# One-hand mini bolt cutter

## Who and why
Fencers, fitters and market gardeners cut wire, nails and split pins all day with one hand free. Full-size bolt cutters need both hands and stay in the van. We want a pocket-size bolt cutter for the belt.

## Goals
- Cuts mild steel wire and nails (520 MPa) up to 3.5 mm, with at most 300 N at the middle of the grips.
- Cuts 1.5 mm tying wire, the everyday job, with at most 50 N.
- Jaw tips open at least 6 mm.
- Opens by itself; closing it empty takes at most 10 N.
- Edges meet to within 0.1 mm along their whole length. The owner can reset them for wear with ordinary keys.

## Hand and pouch
- Across the middle of the grips: at most 115 mm open, 40 to 55 mm shut.
- Goes, held shut, into our range's belt pouch: 230 x 70 x 20 mm inside.
- Whatever holds it shut stays on the tool, and survives a squeeze while engaged.
- At most 0.35 kg.

## Abuse and environment
- 300 N, 10 mm from the grips' ends, on a hardened 3.5 mm pin: no visible bend, no loose or stiff joint.
- Rain, mud, -10 to 50 °C; an occasional drop of oil.

## Business
- 100,000 a year.
- Factory cost at most 5 euros.
- No product standard or outside fitting applies, apart from the pouch.

## Who makes it
A mid-size hand-tool maker with moulding, machining, press, foundry, forging, welding, heat-treatment and finishing departments. Outside suppliers cover castings, sintered parts, extrusions, wire goods, turned parts, rubber, plating and standard hardware.

---

## What the wire asks of the hand
A 3.5 mm wire has 9.6 mm² of section. At 520 MPa, pinching it through takes about 5 kN. With 300 N at the grips, I need nearly 17:1. The 1.5 mm wire needs about 0.92 kN, so 50 N asks for 18:1.

The abuse case sizes the joints, because 300 N near the grips' ends pushes harder than a normal cut.

## Where the leverage comes from

| Choice | Alternative at the brief's limits | Chosen |
|---|---|---|
| Levers | One pivot, 230 mm long, grip middle 151 mm behind the pin. With 4 mm of metal round a 7.5 mm pin, thick wire lies 9.5 mm out and needs 315 N; thin wire lies 8.5 mm out and needs 52 N before friction. It takes two full-length alloy forgings | Two jaws on their own pivots, spread by hinged handles |
| Handles | Die-cast aluminium of the same section: about 221 MPa, above its yield of roughly 150 MPa | Folded 2 mm steel strip |
| Jaw timing | Gear teeth cut on both jaws | One bought roller between two hollows |
| Closing stop | Fixed stop, which cannot follow wear | Screw and lock nut |

On thick wire the single pivot is no worse. It loses on thin wire and probably on cost, which isn't worked out yet: my alloy forgings are only 61 mm long, and the rest of each lever is strip.

The jaw rivets stand 21 mm apart, so no pin lies between the edges. Each tail rivet is 34 mm behind its jaw rivet. The handles share a centre rivet, 15.5 mm behind the tail rivets when shut. Each handle swings 19° and turns its jaw 9.6°, which opens the tips about 7 mm.

A 3.5 mm wire then lies 11.5 mm ahead of the jaw rivets. With the hand pushing square to the handle, 85 mm behind the centre rivet, and friction left out:

- End of cut: 5000 × 11.5 × 15.5 / (34 × 85) = 308 N.
- Start of cut: 5000 × 11.5 × 18.6 / (33.8 × 85) = 372 N.

That misses 300 N. A 12 mm front arm hardly helps: the jaws open only 7.7°, the wire lies 13.9 mm out, and the start still takes 369 N. Wider handles help, so the 101 mm of open span that I kept for smaller hands must grow to about 114 mm, 24° a side, with the tail rivets 1.2 mm farther out to keep the handles' front lobes from colliding. The wire then lies 9.3 mm out and the start takes 5000 × 9.3 × 19.5 / (33.8 × 85) = 316 N plus friction, so the buyer must say whether more force or a thinner wire will do.

## Keeping the two edges level
Plates, jaws and handles alone would let one edge slide ahead of the other. A 5 mm roller in facing 2.6 mm radius hollows makes the jaws turn together. The hollows are 0.9 mm behind the rivet line when shut and about as far ahead when open, so they face each other at both ends. The side plates keep the roller in.

Each edge has 33° bevels on both faces, 66° in all, and a 0.2 mm land. It is ground 0.02 mm past the middle to allow for pivot play.

## Joints under a stalled squeeze
With 300 N acting 130 mm behind the centre rivet, each tail rivet carries 300 × 130 / 15.5 = 2.5 kN. Each jaw rivet carries 2.5 × (1 + 34 / 11.5) = 10 kN. A thin hardened pin can lie only 7.5 mm ahead of the jaw rivets, and instructions won't keep such pins out. Each jaw rivet then carries 2.52 × (1 + 34 / 7.5) = 13.9 kN, which sizes the jaw joints.

- **Jaw rivet:** two 7 mm tenons on an 8.5 mm shank, 13,900 / (2 × 38.5) = 181 MPa in shear. Tenons of 6 mm would see about 246 MPa, roughly yield.
- **Side plates:** 13.5 x 3 mm with 7 mm holes, 6950 / (6.5 × 3) = 356 MPa each in tension, against a yield of about 490 MPa. Wider plates would hold the 1.5 mm wire farther out than 7.5 mm.
- **Handle:** a channel about 14 mm deep. Behind its pivot ear, 300 × 112 / 152 mm³ = 221 MPa.

The channel straddles the jaw tail, so the tail rivet works in double shear. One ear of each handle steps out 2.15 mm over the other handle's flat ear. The same pressing, turned over, therefore makes both handles.

## Stopping, opening and staying shut
An M3 screw in one handle's folded tab meets the other handle's tab as the edges meet. The arms are then still 52° short of dead centre, so the tool cannot lock. Beyond the lock nut, 1.3 mm of travel remains for setting and wear.

A torsion spring with 77 mm legs pushes against the backs of both channels. At 7.5 N mm per degree, wound 26° open and 64° shut, it gives 2.3 to 5.6 N at mid-grip. The jaws' heels meet to end the opening.

A wire loop pivots in one grip and drops into a slot in the other. It holds the handles slightly open against the spring. The slot's outer wall flares 17°, so a further squeeze pushes the loop out instead of loading it.

## Pieces at 100,000 a year

| Piece | Material | Process and what it asks |
|---|---|---|
| Jaw, 2 | 42CrMo4 | Drop forged: 7° draft, 0.4 mm stock on each face; holes, lips, notch and edge finished after; edge induction hardened |
| Side plate, 2 | C45 | Blanked, hardened and tempered; more than one thickness of metal round the holes |
| Handle, 2 | S355, cold-forming grade | Progressive die: one thickness, inside bends of 1.6 and 1.8 mm; pivot holes finished after folding |
| Jaw, tail and centre rivets, 5 | 23MnB4 | Cold headed and ground; shoulders set the end play |
| Spring | Spring steel | Coiled, stress relieved |
| Spring bush | C10C | Cold headed, pierced |
| Grip core, 2 | PP | Moulded; drafted socket |
| Outer and inner pads, 2 each | TPE | One second shot over the core, ending at steps |
| Latch loop | Stainless spring steel 301 | Wire formed; one bend radius |

One jaw tool and one handle die serve both sides, which saves a second of each. I buy the DIN 5402 5 x 5 roller, the M3 x 8 screw with a knurled head, and the M3 nut.

## Putting it together
1. Stand the jaw rivets in the lower plate; add jaws, greased roller and upper plate; spin the rivets over.
2. Fit the stop screw and nut to one handle. Slide in the spring on its bush, then the second handle, and set the centre rivet.
3. Slide the jaw tails between the cheeks and set the tail rivets.
4. Press on the overmoulded grips and spring in the loop.
5. Set and lock the stop on a test wire, and oil the joints.

## Check against the brief

| Target | Verdict |
|---|---|
| 3.5 mm wire, 300 N | Missed: 372 N at the start, 308 N at the end, plus friction |
| 1.5 mm wire, 50 N | Not shown: 42.5 N at most, 7.5 mm ahead of the jaw rivets, plus 7.5 × 38 / 85 = 3.4 N against the spring, is about 46 N without friction. Friction must stay under 4 N: to be worked out with the new spring, then tested |
| Tips open 6 mm | Met: about 7 mm |
| Grip span | Met: 101 mm open, 49 mm shut |
| Opens itself, 10 N to close | 5.6 N to close, before joint friction; both to be tested |
| Edges within 0.1 mm | Missed at the tip before the stop is set: estimated 0.12 mm; about 0.3 mm of screw closes it |
| Reset with ordinary keys | Met: 2.5 mm hex key, 5.5 mm spanner |
| Pouch | Met: about 210 x 63 x 17.5 mm latched |
| Latch stays on, survives a squeeze | Captive; release to be tested |
| 0.35 kg | Estimated 0.27 kg; to be weighed |
| 300 N abuse | To be tested: the handle's neck as a whole stays under yield, but its root, at about 500 MPa, yields locally |
| Weather | To be tested, with the PP grips' hold at -10 and 50 °C; the ground edges need oil |
| 100,000 a year | Processes chosen for it |
| 5 euros | Not costed; served by shared tools, short forgings and strip handles. Pieces, tools and assembly must be priced before release |

Three weak spots remain:

- The neck between the handle's tail lobe and its back sees an estimated 340 MPa in the rated cut, against a yield of 355 MPa. That is too close for repeated cuts, so the new lobes need more than the present 3 mm root radius, or deeper cheeks, and then a fatigue test. The abuse load puts 2.5 kN on each handle's pair of lobes where the rated cut puts 1.7 kN, so the root would yield locally; the lasting set is to be tested. The sum is 340 × 2.5 / 1.7 = 500 MPa, but at the root alone. Where the back begins, 4.2 mm behind the tail rivet, the two 2 mm cheeks are 11 mm deep and bend at 2500 × 4.2 / 81 mm³ = 130 MPa, so the neck as a whole stays well under yield.
- Only 2.3 N opens the last part of the stroke, so mud may stop it. The new spring should push harder there, but whatever it adds also counts against the 50 N for thin wire.
- The latch does not snap in. The user eases the loop into its slot.

The model that follows still lacks the wider handles. The jaws' tails and roller hollows, the handles' front lobes and the spring have to be worked out anew for the longer swing. That holds up its release, and so does the buyer's answer on the 3.5 mm wire.

design.py (build123d, millimetres) builds the pieces and their assembly, and ends with product, the parts list, where each made piece names the folder of its shop programs. Its other words: bodies: what moves as one, the first standing still; joins: how the copies of a body hold; joints: a tree, each at 0 in the pose drawn; after: joints that move first; holds_by: the pair that keeps a setting, or hand, or load; flexible: thin and springy; stops: copies that meet at the end of a range; loops: pins that close a linkage; springs: their two ends; order: each copy with the way it comes from, and how far; show: about six seconds of the product at work; set: formed after fitting; comes_out: pulls right out; along: threaded on before the wire is fixed; in_place: wound, tied or threaded where it sits; yearly: how many are made in a year; spec: the ratings, loads, sizes and flows of such a product.

FILE: design.py
from functools import cache
from math import asin, atan2, cos, degrees, radians, sqrt, tan

from build123d import *


# Linkage. Jaws and handles are drawn shut, x to the rear, y outward from the tool's middle.
PIVOT = (0, 10.5)  # jaw rivet, on the jaw
TAIL = (34, 12)  # tail rivet, on the jaw
ARM = (-15.5, TAIL[1])  # tail rivet, on the handle, from the centre rivet
OPEN = 19  # degrees that each handle stands open
TAIL_Y = Vector(ARM).rotate(Axis.Z, OPEN).Y
TAIL_X = sqrt((Vector(TAIL) - Vector(PIVOT)).length ** 2 - (PIVOT[1] - TAIL_Y) ** 2)
CENTRE_X = TAIL_X - Vector(ARM).rotate(Axis.Z, OPEN).X
GAPE = degrees(atan2(TAIL[1] - PIVOT[1], TAIL[0]) + atan2(PIVOT[1] - TAIL_Y, TAIL_X))
CUT_NEWTONS, CUT_AT = 5000, 10
JAW_HOLE, PLATE_HOLE, HANDLE_HOLE, TENON_HOLE = 8.5, 7, 5, 4
JAW_PLAY, HANDLE_PLAY, END_PLAY = 0.03, 0.06, 0.1  # off the rivets' shanks, and along them

# Jaw. Outlines are rows of x, y and corner radius.
JAW_T, FACE_STOCK, FORGE_DRAFT, FORGE_R = 5.5, 0.4, 7, 1.5
TIP, FLANK = -20.6, 6.5  # nose; degrees of the tail's inner flank
HEEL = (TAIL[0] + TAIL_Y, TAIL[1] - TAIL_Y * tan(radians(45 - FLANK / 2)))  # the heels meet when open
JAW_OUTLINE = [(TIP, -1.5, 3), (2.5, -1.5, 3), (7, HEEL[1] - (HEEL[0] - 7) * tan(radians(FLANK)), 3),
               (*HEEL, TAIL_Y), (HEEL[0], 18.4, 4.7), (28.5, 15.2, 6), (-3.5, 22.6, 18), (TIP, 5.2, 8)]
RECESSES = [  # sunk panels of nose and tail
            [(-18, 5, 1.5), (-7, 5.8, 1.5), (-7, 23, 1.5), (-18, 23, 1.5)],
            [(10.5, 9.5, 1.5), (26.5, 10.5, 1.5), (32, 24, 1.5), (5, 24, 1.5)]]
RECESS_DEPTH, RECESS_SLOPE = 1.3, 45
EDGE_Y = -0.02  # past the middle, so that the edges still meet when the cut takes up the pivots' play
EDGE_ROOT, LAND, BEVEL = -6, 0.2, 33
RUN_OUT, RUN_OUT_TIP = 30, (EDGE_ROOT, -0.5, 0.25)  # cone in which the bevel ends
ROLLER_D, ROLLER_L, ROLLER_X, NOTCH_R, LIP_Y = 5, 5, 0.9, 2.6, 0.7
LIP_RELIEF = [(3.8, LIP_Y), (10, 2.5)]  # keeps the rear lips apart when open

# Side plate; the lower one is like the upper
PLATE_W, PLATE_L, PLATE_T, PLATE_ARCH, PLATE_R = 13.5, 37.6, 3, 1.2, 1.5

# Handle: one channel, used twice, the second turned over
SHEET, BEND_R, TIGHT_R, GAP = 2, 1.8, 1.6, JAW_T + 0.3
SIDE = GAP / 2 + SHEET
BACK, BACK_START, INNER = 21.5, -11.3, 7.2
FOLD = BACK - SHEET - BEND_R
LOBE_ROOT_R = 3  # the tail lobes run round into the back, for this corner is in tension at every cut
FOLD_START = BACK_START - LOBE_ROOT_R
TANG_START, TANG_END, TANG_DRAFT = 35, 110, 0.5  # a wedge that seats in the grip's drafted socket
TANG_INNER = INNER + 2 * (TANG_END - TANG_START) * tan(radians(TANG_DRAFT))
BARBS_X, BARB_H, BARB_FACE, BARB_RAMP = (85, 95), 0.5, 0.3, 3  # teeth on the tang that keep the grip on
EAR_R, LOBE_R, UPPER_SLANT, LOWER_SLANT = 5.8, 5.5, 40, 32.8  # degrees of the ears' rear edges
LOWER_EAR_R, LOWER_RAKE = 4.8, 7.5  # the flat ear's nose turns under the other handle's step; degrees of its front edge
JOGGLE, JOGGLE_SLOPE, JOGGLE_LEAN = SHEET + 0.15, 35, 6  # the upper ear's step is straight, from a relief to the ear's rear root
RELIEF_W, RELIEF_Y = SHEET, 10.5  # only as deep as the step's root, for the tail lobe hangs on what is left
TAB_X, TAB_W, TAB_CORNER = 25.2, 10, 1
TAB_FACE = INNER - TIGHT_R - SHEET  # when shut, the stop screw spans from tab to tab

# Shoulder rivets: shank (across, long), tenon across, its length in the sheet at each end (None: a factory head), head (across, rim, height).
# The heads are spun down on the shoulders, so the shank's length sets the end play
RIVETS = {"jaw": (JAW_HOLE - JAW_PLAY, JAW_T + END_PLAY, PLATE_HOLE, (PLATE_T, PLATE_T), [(8.6, 0.4, 2)] * 2),
          "tail": (HANDLE_HOLE - HANDLE_PLAY, SHEET + GAP, TENON_HOLE, (None, SHEET), [(7.2, 0.4, 1.8)] * 2),
          "centre": (HANDLE_HOLE - HANDLE_PLAY, 2 * (SIDE + JOGGLE) + END_PLAY, TENON_HOLE, (None, 0), [(7.2, 1, 2.2), (6.5, 0.6, 1.1)])}
TENON_SLIP, POINT = 0.1, 0.4  # a blank's tenon slips into its hole, and swells tight as it is set

# Stop screw and its lock nut, set as the edges meet; the travel that is left is for wear.
# Tab and nut share its thrust on 4.4 mm of M3 thread (ISO 261)
STOP_D, STOP_PITCH, STOP_L, STOP_HEAD_D, STOP_HEAD_H, NUT_H = 3, 0.5, 8, 5.5, 3, 2.4
STOP_KEY, NUT_FLATS, KNURLS, KNURL_DEPTH = 2.5, 5.5, 24, 0.2
STOP_IN = 360 * (2 * TAB_FACE - STOP_HEAD_H - NUT_H - STOP_PITCH) / STOP_PITCH  # degrees until the nut reaches the thread's end
STOP_OUT = 360 * STOP_L / STOP_PITCH  # and until the screw is out

# Opening spring: EN 10270-1 DH wire, stress relieved
SPRING_WIRE, COIL_R, COIL_PITCH, COILS, LEG_X, PRELOAD = 1.6, 7, 1.65, 2, 75, 26
LEG_TIP = Vector(LEG_X, BACK - SHEET - SPRING_WIRE / 2).rotate(Axis.Z, OPEN)  # bears inside the handle's back
LEG = sqrt(LEG_TIP.length ** 2 - COIL_R ** 2)
SPLAY = degrees(atan2(LEG_TIP.Y, LEG_TIP.X) - asin(COIL_R / LEG_TIP.length))
WRAP = 360 * COILS + 180 - 2 * SPLAY
COIL_H = COIL_PITCH * WRAP / 360
BUSH_D, BUSH_BORE, BUSH_L = 11, HANDLE_HOLE + 0.2, GAP - 0.3  # carries the coil

# Grip, in the handle's frame
GRIP_H, GRIP_INNER, GRIP_R, GRIP_EDGE, DRAFT = 8.2, 4.7, 2.5, 1.2, 1.5  # half thickness, inner face, its corner, other edges
GRIP_ROWS = [(22, 25.7, 8), (30, 27.6, 8), (38, 28.2, 8), (46, 26.7, 8), (54, 24.7, 8),  # x, back, its radius
             *[(x, 24.3, 8) for x in range(62, 119, 8)], (126, 23.7, 7.8), (132, 22.7, 7.2),
             (136, 21.3, 6.6), (138.5, 19.5, 6.2), (140, 17.2, 6), (140.6, 15.2, 5.8)]
MOUTH, MOUTH_SLANT = (35.5, GRIP_INNER), 28
END_H, END_R, STEP_AT, STEP_SLANT, STEP_SLOPE = 6.4, 3.5, (125.5, GRIP_INNER), 27, 35
EYE, EYE_D = (130.8, 9.6), 1.6
SLOT_X, SLOT_Y, SLOT_W, SLOT_MOUTH = 133.6, 11.4, 2.2, (140, 15.6)  # the outer wall flares from the root, so a squeeze cams the loop out
END_OUTLINE = [(115, 4.4, 0), (130, 4.4, 8), (143, SLOT_Y, 1.2), (SLOT_X, SLOT_Y, 0.8), (SLOT_X, SLOT_Y + SLOT_W, 0.8),
               (*SLOT_MOUTH, 1.5), (SLOT_MOUTH[0], 27, 0), (115, 27, 0)]
SOCKET_END, SHOULDER, SQUEEZE = 127, 0.6, 0.1  # the squeeze stretches the socket on the tang's back and edges
RIBS_Y, RIB_START, RIB_LEAD, CRUSH = (11, 16), 36, 2, 0.15  # ribs that grip both cheeks along the whole tang
RIB_ROOT, RIB_H, RIB_FLANK = 2, 1.2, 60
SOCKET_TIP = [(132.5, 15.2, 20.4, 3.9), (136, 16, 18.8, 3.2)]  # cores out the end: x, inner, back, side
WINDOW_L, WINDOW_W, WINDOW_LAP = 3.8, 1.5, 0.3  # the barbs catch in windows under the inner pad, whose rubber fills them
PAD_T, GROOVE_DEPTH = 1.2, 0.5
OUTER_PAD = [(30, 32, 0), (40.5, 10.5, 8), (91, 18.3, 60), (110, 14.5, 4), (126, 31, 0)]
INNER_PAD = [(68, 2, 0), (68, 7, 1), (91, 19.5, 45), (116, 7, 1), (116, 2, 0)]
GROOVE_AT, GROOVE_PITCH, GROOVE_W, GROOVE_SLANT = (40, 29), 8.5, 2, 28  # each groove runs round a rib of its own width
GROOVE_ENDS = [15, 16.2, 17.5, 18.8, 20, 20.8, 20.3, 19.3]
BORDER, BORDER_W = 0.9, 0.6

# Latch loop: each leg is three straights (length, degrees) from the eye to the crossbar
LOOP_WIRE, LOOP_R, LOOP_PIN, LOOP_PINCH = 1.4, 1.4, 4.5, 2
LOOP_LEG = [(7, 0), (23.3, -22), (9.3, -46)]
AT_MOUTH, SEATED = {"squeeze": 31.5, "latch": 58.5}, {"squeeze": 30.9, "latch": 64.5}  # the crossbar's way into the other grip's slot


def rounded(rows):
    """A face from corners (x, y, radius)."""
    face = Face(Wire.make_polygon([row[:2] for row in rows]))
    for x, y, radius in rows:
        if radius:
            face = face.fillet_2d(radius, [face.vertices().sort_by_distance((x, y, 0))[0]])
    return face if face.normal_at().Z > 0 else -face


@cache
def jaw_forging():
    top = JAW_T / 2 + FACE_STOCK
    with BuildPart() as forging:
        extrude(rounded(JAW_OUTLINE), top, taper=FORGE_DRAFT)
        fillet(forging.edges().group_by(Axis.Z)[-1], FORGE_R)
        for rows in RECESSES:
            with BuildSketch(Plane.XY.offset(JAW_T / 2 - RECESS_DEPTH)):
                add(rounded(rows))
                offset(amount=-RECESS_DEPTH * tan(radians(RECESS_SLOPE)))
            extrude(amount=RECESS_DEPTH + FACE_STOCK + 0.5, taper=-RECESS_SLOPE, mode=Mode.SUBTRACT)
        mirror(about=Plane.XY)
    return forging.part


def make_jaw():
    with BuildPart() as jaw:
        add(jaw_forging())
        Box(100, 100, JAW_T, mode=Mode.INTERSECT)
        with BuildSketch():  # edge, lips and the timing notch
            Polygon((TIP - 2, -3), (LIP_RELIEF[1][0], -3), *LIP_RELIEF[::-1], (EDGE_ROOT + 2, LIP_Y), (EDGE_ROOT, EDGE_Y),
                    (TIP - 2, EDGE_Y), align=None)
            with Locations((ROLLER_X, 0)):
                Circle(NOTCH_R)
        extrude(amount=JAW_T, both=True, mode=Mode.SUBTRACT)
        with BuildPart(mode=Mode.PRIVATE) as bevel:
            with BuildSketch(Plane.YZ.offset(EDGE_ROOT)):
                Polygon((EDGE_Y, LAND / 2), (EDGE_Y + JAW_T / tan(radians(BEVEL)), LAND / 2 + JAW_T), (EDGE_Y, JAW_T), align=None)
            extrude(amount=TIP)
            with Locations(RUN_OUT_TIP):
                Cone(0, JAW_T / tan(radians(RUN_OUT)), JAW_T, align=(Align.CENTER, Align.CENTER, Align.MIN))
            mirror(about=Plane.XY)
        add(bevel.part, mode=Mode.SUBTRACT)
        with Locations(PIVOT):
            Hole(JAW_HOLE / 2)
        with Locations(TAIL):
            Hole(HANDLE_HOLE / 2)
    return jaw.part


def make_side_plate():
    x, y = PLATE_W / 2, PLATE_L / 2 - PLATE_ARCH
    with BuildPart() as plate:
        with BuildSketch() as strap:
            with BuildLine():
                Line((x, -y), (x, y))
                ThreePointArc((x, y), (0, PLATE_L / 2), (-x, y))
                Line((-x, y), (-x, -y))
                ThreePointArc((-x, -y), (0, -PLATE_L / 2), (x, -y))
            make_face()
            fillet(strap.vertices(), PLATE_R)
            with GridLocations(0, 2 * PIVOT[1], 1, 2):
                Circle(PLATE_HOLE / 2, mode=Mode.SUBTRACT)
        extrude(amount=PLATE_T)
        fillet(plate.faces().sort_by(Axis.Z)[-1].outer_wire().edges(), 0.4)  # the blank's roll-over
    return plate.part


def barb(x):
    """Corners of one tooth on the tang's tapered edge: steep side to the front, ramp to the rear."""
    rise = 2 * tan(radians(TANG_DRAFT))
    return [(x + dx, INNER + (x + dx - TANG_START) * rise - high, 0) for dx, high in ((-BARB_FACE, 0), (0, BARB_H), (BARB_RAMP, 0))]


def cheek(ear_r, rake, slant, relieved):
    """Corners of one side of the channel: tail lobe, ear, barbed tang."""
    point = Vector(-ear_r / cos(radians(45 + (slant - rake) / 2)), 0).rotate(Axis.Z, 45 + (slant + rake) / 2)
    r = 0.45 * RELIEF_W
    notch = [(-EAR_R - RELIEF_W, INNER, r), (-EAR_R - RELIEF_W, RELIEF_Y, r), (-EAR_R, RELIEF_Y, r)] if relieved else [(-EAR_R, INNER, r)]
    return [(FOLD_START, FOLD, 0), (ARM[0] - LOBE_R, ARM[1] + LOBE_R - 0.3, 5), (ARM[0] - LOBE_R, ARM[1] - LOBE_R, LOBE_R),
            *notch, (point.X, point.Y, ear_r), (point.X + (INNER - point.Y) / tan(radians(slant)), INNER, 0),
            (TANG_START, INNER, 0), *[corner for x in BARBS_X for corner in barb(x)], (TANG_END, TANG_INNER, 3), (TANG_END, FOLD, 0)]


UPPER_CHEEK, LOWER_CHEEK = cheek(EAR_R, 0, UPPER_SLANT, True), cheek(LOWER_EAR_R, LOWER_RAKE, LOWER_SLANT, False)
EAR_END = UPPER_CHEEK[7][0]
JOGGLE_ROOT = Pos(EAR_END, INNER) * Rot(Z=-JOGGLE_LEAN)  # its x runs along the step


def make_handle():
    with BuildSketch() as ear:  # what lies beyond the step's root
        add(rounded(UPPER_CHEEK))
        split(bisect_by=Plane.YZ.offset(-EAR_R - RELIEF_W / 2))
        add(JOGGLE_ROOT * Rectangle(2 * BACK, BACK, align=Align.MAX, mode=Mode.PRIVATE), mode=Mode.INTERSECT)
    with BuildPart() as handle:
        with BuildSketch(Plane.YZ.offset(FOLD_START)):  # back
            RectangleRounded(2 * BACK, 2 * SIDE, BEND_R + SHEET)
            RectangleRounded(2 * (BACK - SHEET), GAP, BEND_R, mode=Mode.SUBTRACT)
            split(bisect_by=Plane.YZ.offset(FOLD))
        extrude(amount=TANG_END - FOLD_START)
        with BuildLine(Plane.YZ.offset(FOLD_START), mode=Mode.PRIVATE) as channel:  # its front is punched round, square to the sheet
            y, z = BACK - SHEET / 2, SIDE - SHEET / 2
            FilletPolyline((0, -z), (y, -z), (y, z), (0, z), radius=BEND_R + SHEET / 2)
        punch = Pos(FOLD_START, FOLD + LOBE_ROOT_R) * Cylinder(LOBE_ROOT_R, 2 * SIDE, mode=Mode.PRIVATE)
        for edge in channel.edges().sort_by(Axis.Y)[2:]:
            thicken(Face.extrude(edge, (2 * LOBE_ROOT_R, 0, 0)) & punch, 0.6 * SHEET, both=True, mode=Mode.SUBTRACT)
        with BuildSketch(Plane.XY.offset(-SIDE)):  # lower cheek
            add(rounded(LOWER_CHEEK))
        extrude(amount=SHEET)
        with BuildSketch(Plane.XY.offset(GAP / 2)):  # upper cheek, with a land under the tab's free end
            add(rounded(UPPER_CHEEK))
            add(ear.sketch, mode=Mode.SUBTRACT)
            with Locations((TAB_X, INNER)):
                RectangleRounded(TAB_W, 2 * TIGHT_R, TAB_CORNER)
        extrude(amount=SHEET)
        across = Plane(JOGGLE_ROOT * Plane.YZ.location)
        with BuildLine(across, mode=Mode.PRIVATE) as step:  # the upper ear steps over the other handle's
            middle_r, z = TIGHT_R + SHEET / 2, SIDE - SHEET / 2
            y = -middle_r * tan(radians(JOGGLE_SLOPE / 2))
            FilletPolyline((1, z), (y, z), (y - JOGGLE / tan(radians(JOGGLE_SLOPE)), z + JOGGLE), (-BACK, z + JOGGLE), radius=middle_r)
        for edge in step.edges().sort_by(Axis.Y)[:-1]:
            thicken(Face.extrude(edge, across.z_dir * -2 * BACK) & Solid.extrude(ear.face(), (0, 0, 2 * SIDE)), SHEET / 2, both=True)
        with BuildSketch(Plane.YZ.offset(TAB_X)):  # stop tab, folded up from the lower cheek
            add(rounded([(INNER + 1, -SIDE, 0), (INNER + 1, -GAP / 2, 0), (TAB_FACE + SHEET, -GAP / 2, TIGHT_R),
                         (TAB_FACE + SHEET, SIDE, 0), (TAB_FACE, SIDE, 0), (TAB_FACE, -SIDE, TIGHT_R + SHEET)]))
        extrude(amount=TAB_W / 2, both=True)
        with BuildSketch(Plane.XZ.offset(-TAB_FACE)), Locations((TAB_X, 0)):
            Rectangle(TAB_W, 2 * SIDE)
            RectangleRounded(TAB_W, 2 * SIDE, TAB_CORNER, mode=Mode.SUBTRACT)
            split(bisect_by=Plane.XZ, keep=Keep.BOTTOM)
        extrude(amount=-SHEET, mode=Mode.SUBTRACT)
        Hole(HANDLE_HOLE / 2)
        with Locations((*ARM, SIDE)):
            CounterBoreHole(TENON_HOLE / 2, HANDLE_HOLE / 2, SIDE)
        with Locations(Plane.XZ.offset(-TAB_FACE) * Pos(TAB_X, 0)):
            Hole(STOP_D / 2, INNER - TAB_FACE)
    return handle.part


def rivet(kind, stand=None):
    """As set, the middle of its shank at z = 0; with stand, the blank whose pointed tenons stand out so far."""
    shank, length, tenon, sheets, heads = RIVETS[kind]
    with BuildPart() as pin:
        with BuildSketch(Plane.XZ):
            Rectangle(shank / 2, length, align=(Align.MIN, Align.CENTER))
            for up, sheet, (across, rim, high) in zip((1, -1), sheets, heads):
                face = length / 2 + (sheet or 0)
                if stand and sheet is not None:
                    r, end = (tenon - TENON_SLIP) / 2, face + stand
                    Polygon(*[(x, up * z) for x, z in ((0, 0), (r, 0), (r, end - POINT), (r - POINT, end), (0, end))][::up], align=None)
                    continue
                with BuildLine():
                    crown = (0, up * (face + high))
                    edge = Polyline(crown, (0, 0), (tenon / 2, 0), (tenon / 2, up * face), (across / 2, up * face), (across / 2, up * (face + rim)))
                    TangentArc(crown, edge @ 1, tangent=(1, 0))
                make_face()
        revolve(axis=Axis.Z)
    return pin.part


def make_jaw_rivet():
    return rivet("jaw")


def make_tail_rivet():
    return rivet("tail")


def make_centre_rivet():
    return rivet("centre")


def make_stop_screw():
    with BuildPart() as screw:  # ISO 4762 M3 x 8, knurled head
        with BuildSketch():
            Circle(STOP_HEAD_D / 2)
            with PolarLocations(STOP_HEAD_D / 2, KNURLS):
                RegularPolygon(KNURL_DEPTH, 4, mode=Mode.SUBTRACT)
        extrude(amount=STOP_HEAD_H)
        with BuildSketch(Plane.XY.offset(STOP_HEAD_H)):
            RegularPolygon(STOP_KEY / 2, 6, major_radius=False)
        extrude(amount=-STOP_HEAD_H / 2, mode=Mode.SUBTRACT)
        Cylinder(STOP_D / 2, STOP_L, align=(Align.CENTER, Align.CENTER, Align.MAX))
    return screw.part


def make_lock_nut():
    with BuildPart() as nut:  # ISO 4032 M3
        with BuildSketch():
            RegularPolygon(NUT_FLATS / 2, 6, major_radius=False)
            Circle(STOP_D / 2, mode=Mode.SUBTRACT)
        extrude(amount=NUT_H)
    return nut.part


def make_roller():
    with BuildPart() as roller:  # DIN 5402 5 x 5
        Cylinder(ROLLER_D / 2, ROLLER_L, align=(Align.CENTER, Align.CENTER, Align.MIN))
        chamfer(roller.edges().filter_by(GeomType.CIRCLE), 0.2)
    return roller.part


def make_spring():
    with BuildPart() as spring:
        with BuildLine(mode=Mode.PRIVATE):
            coil = Helix(COIL_PITCH, COIL_H, COIL_R, center=(0, 0, -COIL_H / 2), lefthand=True).rotate(Axis.Z, -90 - SPLAY)
        with BuildSketch(Plane(coil @ 0, z_dir=coil % 0)):
            Circle(SPRING_WIRE / 2)
        sweep(path=coil, is_frenet=True)
        for end, way in ((0, -1), (1, 1)):
            extrude(spring.faces().filter_by(GeomType.PLANE).sort_by_distance(coil @ end)[0], LEG,
                    dir=Vector(1, 0).rotate(Axis.Z, way * SPLAY))
    return spring.part


def make_spring_bush():
    with BuildPart() as bush:
        Cylinder(BUSH_D / 2, BUSH_L)
        chamfer(bush.edges().filter_by(GeomType.CIRCLE), 0.3)
        Hole(BUSH_BORE / 2)
    return bush.part


@cache
def grip_loft(inset):
    """The grip's upper half, so far under its skin: flat inner face and top, half-round back."""
    sections = []
    for x, back, radius in GRIP_ROWS:
        inner, back, top, big, small = GRIP_INNER + inset, back - inset, GRIP_H - inset, radius - inset, GRIP_R - inset
        lean = tan(radians(DRAFT))
        with BuildLine(Plane.YZ.offset(x)) as section:
            Bezier((back, 0), (back - top * lean, top - 0.45 * big), (back - 0.45 * big, top), (back - big, top))
            Line((back - big, top), (inner + small, top))
            corner = Bezier((inner + small, top), (inner + 0.5 * small, top), (inner + (top - 0.5 * small) * lean, top - 0.5 * small),
                            (inner + (top - small) * lean, top - small))
            Polyline(corner @ 1, (inner, 0), (back, 0))
        sections.append(section.wire())
    return Solid.make_loft(sections)

@cache
def grip_skin():
    """Upper half of the whole grip: slanted mouth, thinner end with slot and eye."""
    with BuildPart(mode=Mode.PRIVATE) as limit:
        extrude(rounded(END_OUTLINE), END_H, taper=DRAFT)
        fillet(limit.edges().group_by(Axis.Z)[-1], 0.7)
        with BuildSketch(Plane.XZ):  # the prongs' rounded tips lead the loop's legs on
            RectangleRounded(2 * GRIP_ROWS[-1][0], 2 * END_H + 0.4, END_R)
        extrude(amount=30, both=True, mode=Mode.INTERSECT)
        along = Vector(1, 0).rotate(Axis.Z, -STEP_SLANT)
        with BuildSketch(Plane((*STEP_AT, END_H), x_dir=along, z_dir=along.rotate(Axis.Z, -90))):
            Polygon((0, 0), (-5, 5 * tan(radians(STEP_SLOPE))), (-130, 5), (-130, -END_H), (0, -END_H), align=None)
        extrude(amount=90, both=True)
    with BuildPart() as skin:
        add(grip_loft(0))
        mouth = Plane((*MOUTH, 0), z_dir=Vector(1, 0, -tan(radians(DRAFT))).rotate(Axis.Z, MOUTH_SLANT))
        split(bisect_by=mouth)
        fillet([edge for edge in skin.faces().sort_by(Axis.X)[0].edges() if edge.center().Z > 0.1], GRIP_EDGE)
        add(limit.part, mode=Mode.INTERSECT)
        with BuildSketch(), Locations(EYE):
            Circle(EYE_D / 2)
        extrude(amount=GRIP_H, taper=-DRAFT / 2, mode=Mode.SUBTRACT)
        with Locations((*EYE, END_H)):
            Cone(EYE_D / 2, EYE_D / 2 + 0.6, 1.2, mode=Mode.SUBTRACT)
    return skin.part


def layer(plan, depth, draft=0):
    """All that stands over a plan, down to that depth under the grip's skin."""
    with BuildPart(mode=Mode.PRIVATE) as room:
        extrude(plan, GRIP_H + 1, taper=-draft)
        add(grip_loft(depth), mode=Mode.SUBTRACT)
    return room.part


def bed(pad):
    return layer(rounded(pad), PAD_T, DRAFT)

def inner_bed():
    with BuildPart() as room:
        with BuildSketch():
            for x in BARBS_X:
                front, _, rear = barb(x)
                with Locations(((front[0] + rear[0]) / 2, front[1] + WINDOW_LAP)):
                    RectangleRounded(WINDOW_L, WINDOW_W, WINDOW_LAP, align=(Align.CENTER, Align.MAX))
        extrude(amount=GRIP_H, taper=-DRAFT / 2)
        add(bed(INNER_PAD))
    return room.part


def grooves():
    with BuildSketch() as plan:
        add(rounded(OUTER_PAD))
        offset(amount=-BORDER)
        add(offset(plan.face(), -BORDER_W, mode=Mode.PRIVATE), mode=Mode.SUBTRACT)
        for k, end in enumerate(GROOVE_ENDS):
            x, lean = GROOVE_AT[0] + k * GROOVE_PITCH, tan(radians(GROOVE_SLANT))
            for inset, mode in ((0, Mode.ADD), (GROOVE_W, Mode.SUBTRACT)):
                front, rear = x + inset, x + 3 * GROOVE_W - inset
                corners = (front, end + inset), (rear, end + inset), (rear, GROOVE_AT[1] + 2), (front, GROOVE_AT[1] + 2)
                add(rounded([(u + (GROOVE_AT[1] - y) * lean, y, 0.6) for u, y in corners]), mode=mode)
    return layer(plan.sketch, GROOVE_DEPTH)


def rib(y):
    """A crush rib in the socket: its crest is parallel to the cheek, its flanks are drafted and it starts with a ramp."""
    with BuildPart(mode=Mode.PRIVATE) as ridge:
        for x, crest in ((RIB_START - RIB_LEAD, SIDE + RIB_H), (RIB_START, SIDE - CRUSH), (TANG_END + 1, SIDE - CRUSH)):
            grow = (x - RIB_START) * tan(radians(TANG_DRAFT))
            with BuildSketch(Plane.YZ.offset(x)), Locations((y + grow, crest)):
                Trapezoid(RIB_ROOT + 2 * grow, RIB_H, RIB_FLANK, align=(Align.CENTER, Align.MAX), rotation=180)
        loft(ruled=True)
    return [ridge.part, mirror(ridge.part, Plane.XY, mode=Mode.PRIVATE)]


@cache
def socket():
    """Room for the tang, drafted all round: its back lies along the handle's, and the tang ends on a shoulder."""
    rows = []
    for x, less in ((0, 0), (TANG_END, 0), (TANG_END + 0.2, SHOULDER), (SOCKET_END, SHOULDER)):
        grow = (TANG_END - x) * tan(radians(TANG_DRAFT))
        rows.append((x, TANG_INNER + SQUEEZE - 2 * grow, BACK - SQUEEZE, SIDE - SQUEEZE + grow - less, BEND_R + SHEET + grow - less))
    with BuildPart() as room:
        for x, inner, back, side, radius in rows + [(*row, row[3] - 1) for row in SOCKET_TIP]:
            with BuildSketch(Plane.YZ.offset(x)):
                add(rounded([(inner, -side, 0), (back, -side, radius), (back, side, radius), (inner, side, 0)]))
        loft(ruled=True)
        for y in RIBS_Y:
            add(rib(y), mode=Mode.SUBTRACT)
    return room.part


def make_grip_core():
    with BuildPart() as core:
        add(grip_skin())
        add([bed(OUTER_PAD), inner_bed()], mode=Mode.SUBTRACT)
        mirror(about=Plane.XY)
        add(socket(), mode=Mode.SUBTRACT)
    return core.part


def make_outer_pad():
    with BuildPart() as pad:
        add(grip_loft(0))
        add(bed(OUTER_PAD), mode=Mode.INTERSECT)
        add(grooves(), mode=Mode.SUBTRACT)
        mirror(about=Plane.XY)
    return pad.part


def make_inner_pad():
    with BuildPart() as pad:
        add(grip_loft(0))
        add(inner_bed(), mode=Mode.INTERSECT)
        mirror(about=Plane.XY)
        add(socket(), mode=Mode.SUBTRACT)
    return pad.part


def loop_corners():
    """The wire's path, from one turned-in end to the other."""
    z = END_H + LOOP_WIRE / 2
    leg = [Vector(0, 0, z - LOOP_PIN), Vector(0, 0, z)]
    for length, angle in LOOP_LEG:
        leg.append(leg[-1] + Vector(length, 0).rotate(Axis.Z, angle))
    return leg + [Vector(p.X, p.Y, -p.Z) for p in reversed(leg)]


def make_latch_loop():
    with BuildPart() as loop:
        with BuildLine() as path:
            FilletPolyline(loop_corners(), radius=LOOP_R)
        with BuildSketch(Plane(loop_corners()[0])):
            Circle(LOOP_WIRE / 2)
        sweep(path=path.wire())
    return loop.part


# Places. The tool lies on its grips; the near side is the far side turned over.
MIDDLE = Pos(Z=GRIP_H)
FAR, NEAR = MIDDLE, MIDDLE * Rot(X=180)
JAW_OPEN = Pos(PIVOT) * Rot(Z=-GAPE) * Pos(PIVOT).inverse()
HANDLE_OPEN = Pos(CENTRE_X, 0) * Rot(Z=OPEN)
ON_TAB = NEAR * HANDLE_OPEN * Pos(TAB_X, TAB_FACE) * Rot(X=90)


def at(place, *point):
    return list((place * Pos(*point)).position)


if __name__ == "__main__":
    jaw, plate, handle = make_jaw(), make_side_plate(), make_handle()
    jaw_rivet, tail_rivet = make_jaw_rivet(), make_tail_rivet()
    core, outer_pad, inner_pad = make_grip_core(), make_outer_pad(), make_inner_pad()
    assembly = Compound(children=[
        *[side * Pos(Z=(JAW_T + END_PLAY) / 2) * plate for side in (FAR, NEAR)],  # Side plate
        *[MIDDLE * Pos(0, s * PIVOT[1]) * jaw_rivet for s in (-1, 1)],  # Jaw rivet
        *[side * JAW_OPEN * jaw for side in (NEAR, FAR)],  # Jaw
        NEAR * JAW_OPEN * Pos(ROLLER_X, 0, (JAW_T + END_PLAY) / 2 - ROLLER_L) * make_roller(),  # Roller-1
        *[side * HANDLE_OPEN * handle for side in (NEAR, FAR)],  # Handle
        *[side * Pos(TAIL_X, TAIL_Y, SHEET / 2) * tail_rivet for side in (NEAR, FAR)],  # Tail rivet
        MIDDLE * Pos(CENTRE_X, 0) * make_centre_rivet(),  # Centre rivet-1
        MIDDLE * Pos(CENTRE_X, 0) * make_spring(),  # Spring-1
        MIDDLE * Pos(CENTRE_X, 0) * make_spring_bush(),  # Spring bush-1
        ON_TAB * make_lock_nut(),  # Lock nut-1
        ON_TAB * Pos(Z=2 * TAB_FACE - STOP_HEAD_H) * make_stop_screw(),  # Stop screw-1
        *[side * HANDLE_OPEN * core for side in (NEAR, FAR)],  # Grip core
        *[side * HANDLE_OPEN * outer_pad for side in (NEAR, FAR)],  # Outer pad
        *[side * HANDLE_OPEN * inner_pad for side in (NEAR, FAR)],  # Inner pad
        NEAR * HANDLE_OPEN * Pos(EYE) * make_latch_loop(),  # Latch loop-1
    ])

GREY = "#87827e steel"
UP, DOWN, INWARD = [0, 0, 1], [0, 0, -1], list(Vector(0, 1).rotate(Axis.Z, -OPEN))
product = {
    "name": "Mini bolt cutter",
    "yearly": 100000,
    "pieces": {
        "Jaw": {"folder": "jaw", "material": "alloy steel 42CrMo4", "finish": GREY},
        "Side plate": {"folder": "side_plate", "material": "steel C45", "finish": GREY},
        "Jaw rivet": {"folder": "jaw_rivet", "material": "bolt steel 23MnB4", "finish": "nickel", "set": True},
        "Tail rivet": {"folder": "tail_rivet", "material": "bolt steel 23MnB4", "finish": "nickel", "set": True},
        "Centre rivet": {"folder": "centre_rivet", "material": "bolt steel 23MnB4", "finish": "blackened steel", "set": True},
        "Roller": {"bought": "cylindrical roller DIN 5402 5 x 5, hardened", "material": "bearing steel 100Cr6", "finish": "steel", "grams": 0.8},
        "Handle": {"folder": "handle", "material": "structural steel S355", "finish": "black paint",
                   "threads": [{"male": False, "d": STOP_D, "pitch": STOP_PITCH, "from": [TAB_X, TAB_FACE, 0], "to": [TAB_X, TAB_FACE + SHEET, 0]}]},
        "Spring": {"folder": "spring", "material": "spring steel", "finish": "blackened steel", "flexible": True},
        "Spring bush": {"folder": "spring_bush", "material": "cold-heading steel C10C", "finish": "blackened steel"},
        "Stop screw": {"bought": "ISO4762 M3x8", "finish": "blackened steel"},
        "Lock nut": {"bought": "ISO4032 M3", "finish": GREY},
        "Grip core": {"folder": "grip_core", "material": "PP", "finish": "#ff5a1e plastic"},
        "Outer pad": {"folder": "outer_pad", "material": "TPE", "finish": "black rubber"},
        "Inner pad": {"folder": "inner_pad", "material": "TPE", "finish": "black rubber"},
        "Latch loop": {"folder": "latch_loop", "material": "stainless spring steel 301", "finish": "stainless steel", "flexible": True},
    },
    "bodies": {
        "plates": ["Side plate-1", "Side plate-2", "Jaw rivet-1", "Jaw rivet-2"],
        "near jaw": ["Jaw-1", "Roller-1"],  # the roller lies loose in both notches
        "far jaw": ["Jaw-2"],
        # bush and coil lie loose round the centre rivet
        "near handle": ["Handle-1", "Tail rivet-1", "Centre rivet-1", "Spring-1", "Spring bush-1", "Grip core-1", "Outer pad-1", "Inner pad-1"],
        "far handle": ["Handle-2", "Tail rivet-2", "Grip core-2", "Outer pad-2", "Inner pad-2"],
        "stop screw": ["Stop screw-1"],
        "lock nut": ["Lock nut-1"],
        "loop": ["Latch loop-1"],
    },
    "joins": [["Centre rivet-1", "Handle-1", "stake"],  # spun over under this handle's ear, and free to turn in both
              *[join for k in (1, 2) for join in (
                  [f"Jaw rivet-{k}", "Side plate-1", "stake"], [f"Jaw rivet-{k}", "Side plate-2", "stake"],
                  [f"Tail rivet-{k}", f"Handle-{k}", "stake"],
                  [f"Grip core-{k}", f"Handle-{k}", "press"], [f"Grip core-{k}", f"Handle-{k}", "snap"],
                  [f"Outer pad-{k}", f"Grip core-{k}", "overmould"], [f"Inner pad-{k}", f"Grip core-{k}", "overmould"])]],
    "joints": [
        {"name": "near jaw", "type": "hinge", "on": "plates", "moves": "near jaw", "at": at(NEAR, *PIVOT), "axis": UP},
        {"name": "far jaw", "type": "hinge", "on": "plates", "moves": "far jaw", "at": at(FAR, *PIVOT), "axis": UP},
        {"name": "tail", "type": "hinge", "on": "near jaw", "moves": "near handle", "at": at(NEAR, TAIL_X, TAIL_Y), "axis": UP},
        {"name": "squeeze", "type": "hinge", "on": "near handle", "moves": "far handle", "at": at(MIDDLE, CENTRE_X, 0), "axis": DOWN,
         "range": [0, 2 * OPEN]},
        {"name": "stop", "type": "screw", "on": "near handle", "moves": "stop screw", "at": at(ON_TAB, 0, 0), "axis": INWARD,
         "pitch": STOP_PITCH, "range": [-STOP_IN, STOP_OUT], "after": {"lock nut": STOP_IN}, "comes_out": True,
         "holds_by": ["Lock nut-1", "Handle-1"]},
        {"name": "lock nut", "type": "screw", "on": "stop screw", "moves": "lock nut", "at": at(ON_TAB, 0, 0), "axis": INWARD,
         "pitch": STOP_PITCH, "range": [0, STOP_IN], "holds_by": ["Lock nut-1", "Handle-1"]},
        {"name": "latch", "type": "hinge", "on": "near handle", "moves": "loop", "at": at(NEAR * HANDLE_OPEN, *EYE), "axis": UP,
         "range": [-83, 139], "holds_by": ["Latch loop-1", "Grip core-1"]},
    ],
    "loops": [{"between": ["far handle", "far jaw"], "at": at(FAR, TAIL_X, TAIL_Y), "axis": UP},
              {"between": ["far jaw", "near jaw"], "type": "slot", "at": at(NEAR * JAW_OPEN, ROLLER_X, 0), "axis": UP, "along": [0, 1, 0]}],
    "stops": [{"joint": "squeeze", "at": 0, "between": ["Jaw-1", "Jaw-2"]},
              {"joint": "squeeze", "at": 2 * OPEN, "between": ["Stop screw-1", "Handle-2"]}],
    "springs": [{"copy": "Spring-1", "from": ["near handle", [CENTRE_X + LEG_TIP.X, -LEG_TIP.Y, GRIP_H - COIL_H / 2]],
                 "to": ["far handle", [CENTRE_X + LEG_TIP.X, LEG_TIP.Y, GRIP_H + COIL_H / 2]]}],
    "order": [
        {"put": ["Side plate-2"]},
        {"put": ["Jaw rivet-1", "Jaw rivet-2"], "from": UP, "travel": 15},
        {"put": ["Jaw-1"], "from": UP, "travel": 15},
        {"put": ["Jaw-2"], "from": UP, "travel": 15},
        {"put": ["Roller-1"], "from": UP, "travel": 15},
        {"put": ["Side plate-1"], "from": UP, "travel": 15},
        {"group": "handles", "steps": [
            {"put": ["Handle-1"]},
            {"group": "stop", "steps": [{"put": ["Stop screw-1"]}, {"put": ["Lock nut-1"], "from": [-v for v in INWARD], "travel": 10}]},
            {"put": ["@stop"], "from": INWARD, "travel": 10},  # set and locked on a test wire once the tool is whole
            {"group": "spring", "steps": [{"put": ["Spring bush-1"]}, {"put": ["Spring-1"], "from": UP, "travel": 10}]},
            {"put": ["@spring"], "from": list(Vector(-1, 0).rotate(Axis.Z, -SPLAY)), "travel": 100},
            {"put": ["Handle-2"], "from": list(Vector(1, 0).rotate(Axis.Z, OPEN)), "travel": 100},
            {"put": ["Centre rivet-1"], "from": UP, "travel": 25}]},
        {"put": ["@handles"], "from": [1, 0, 0], "travel": 30},
        {"put": ["Tail rivet-1"], "from": DOWN, "travel": 25},
        {"put": ["Tail rivet-2"], "from": UP, "travel": 25},
        *[step for k, side in ((1, -1), (2, 1)) for step in (
            {"group": f"grip {k}", "steps": [{"put": [f"Grip core-{k}"]}, {"put": [f"Outer pad-{k}"], "in_place": "poured"},
                                             {"put": [f"Inner pad-{k}"], "in_place": "poured"}]},
            {"put": [f"@grip {k}"], "from": list(Vector(1, 0).rotate(Axis.Z, side * OPEN)), "travel": 95})],
        {"put": ["Latch loop-1"], "in_place": "opened"},  # its legs are sprung apart, and their ends drop into the eye
    ],
    "show": [{"move": {"squeeze": 2 * OPEN}, "seconds": 1.2}, {"move": {"squeeze": 0}, "seconds": 0.7},
             {"move": {"squeeze": AT_MOUTH["squeeze"]}, "seconds": 0.8}, {"move": AT_MOUTH, "seconds": 0.7},
             {"move": SEATED, "seconds": 0.9},
             {"move": AT_MOUTH, "seconds": 0.6}, {"move": {"latch": 0}, "seconds": 0.7}, {"move": {"squeeze": 0}, "seconds": 0.7}],
    "spec": {"work": [{"drive": "squeeze", "by": "hand", "out": "far jaw", "travel": round(GAPE, 1), "newtons": CUT_NEWTONS * CUT_AT}],
             "loads": [{"joint": "squeeze", "newtons": 300}]},
}
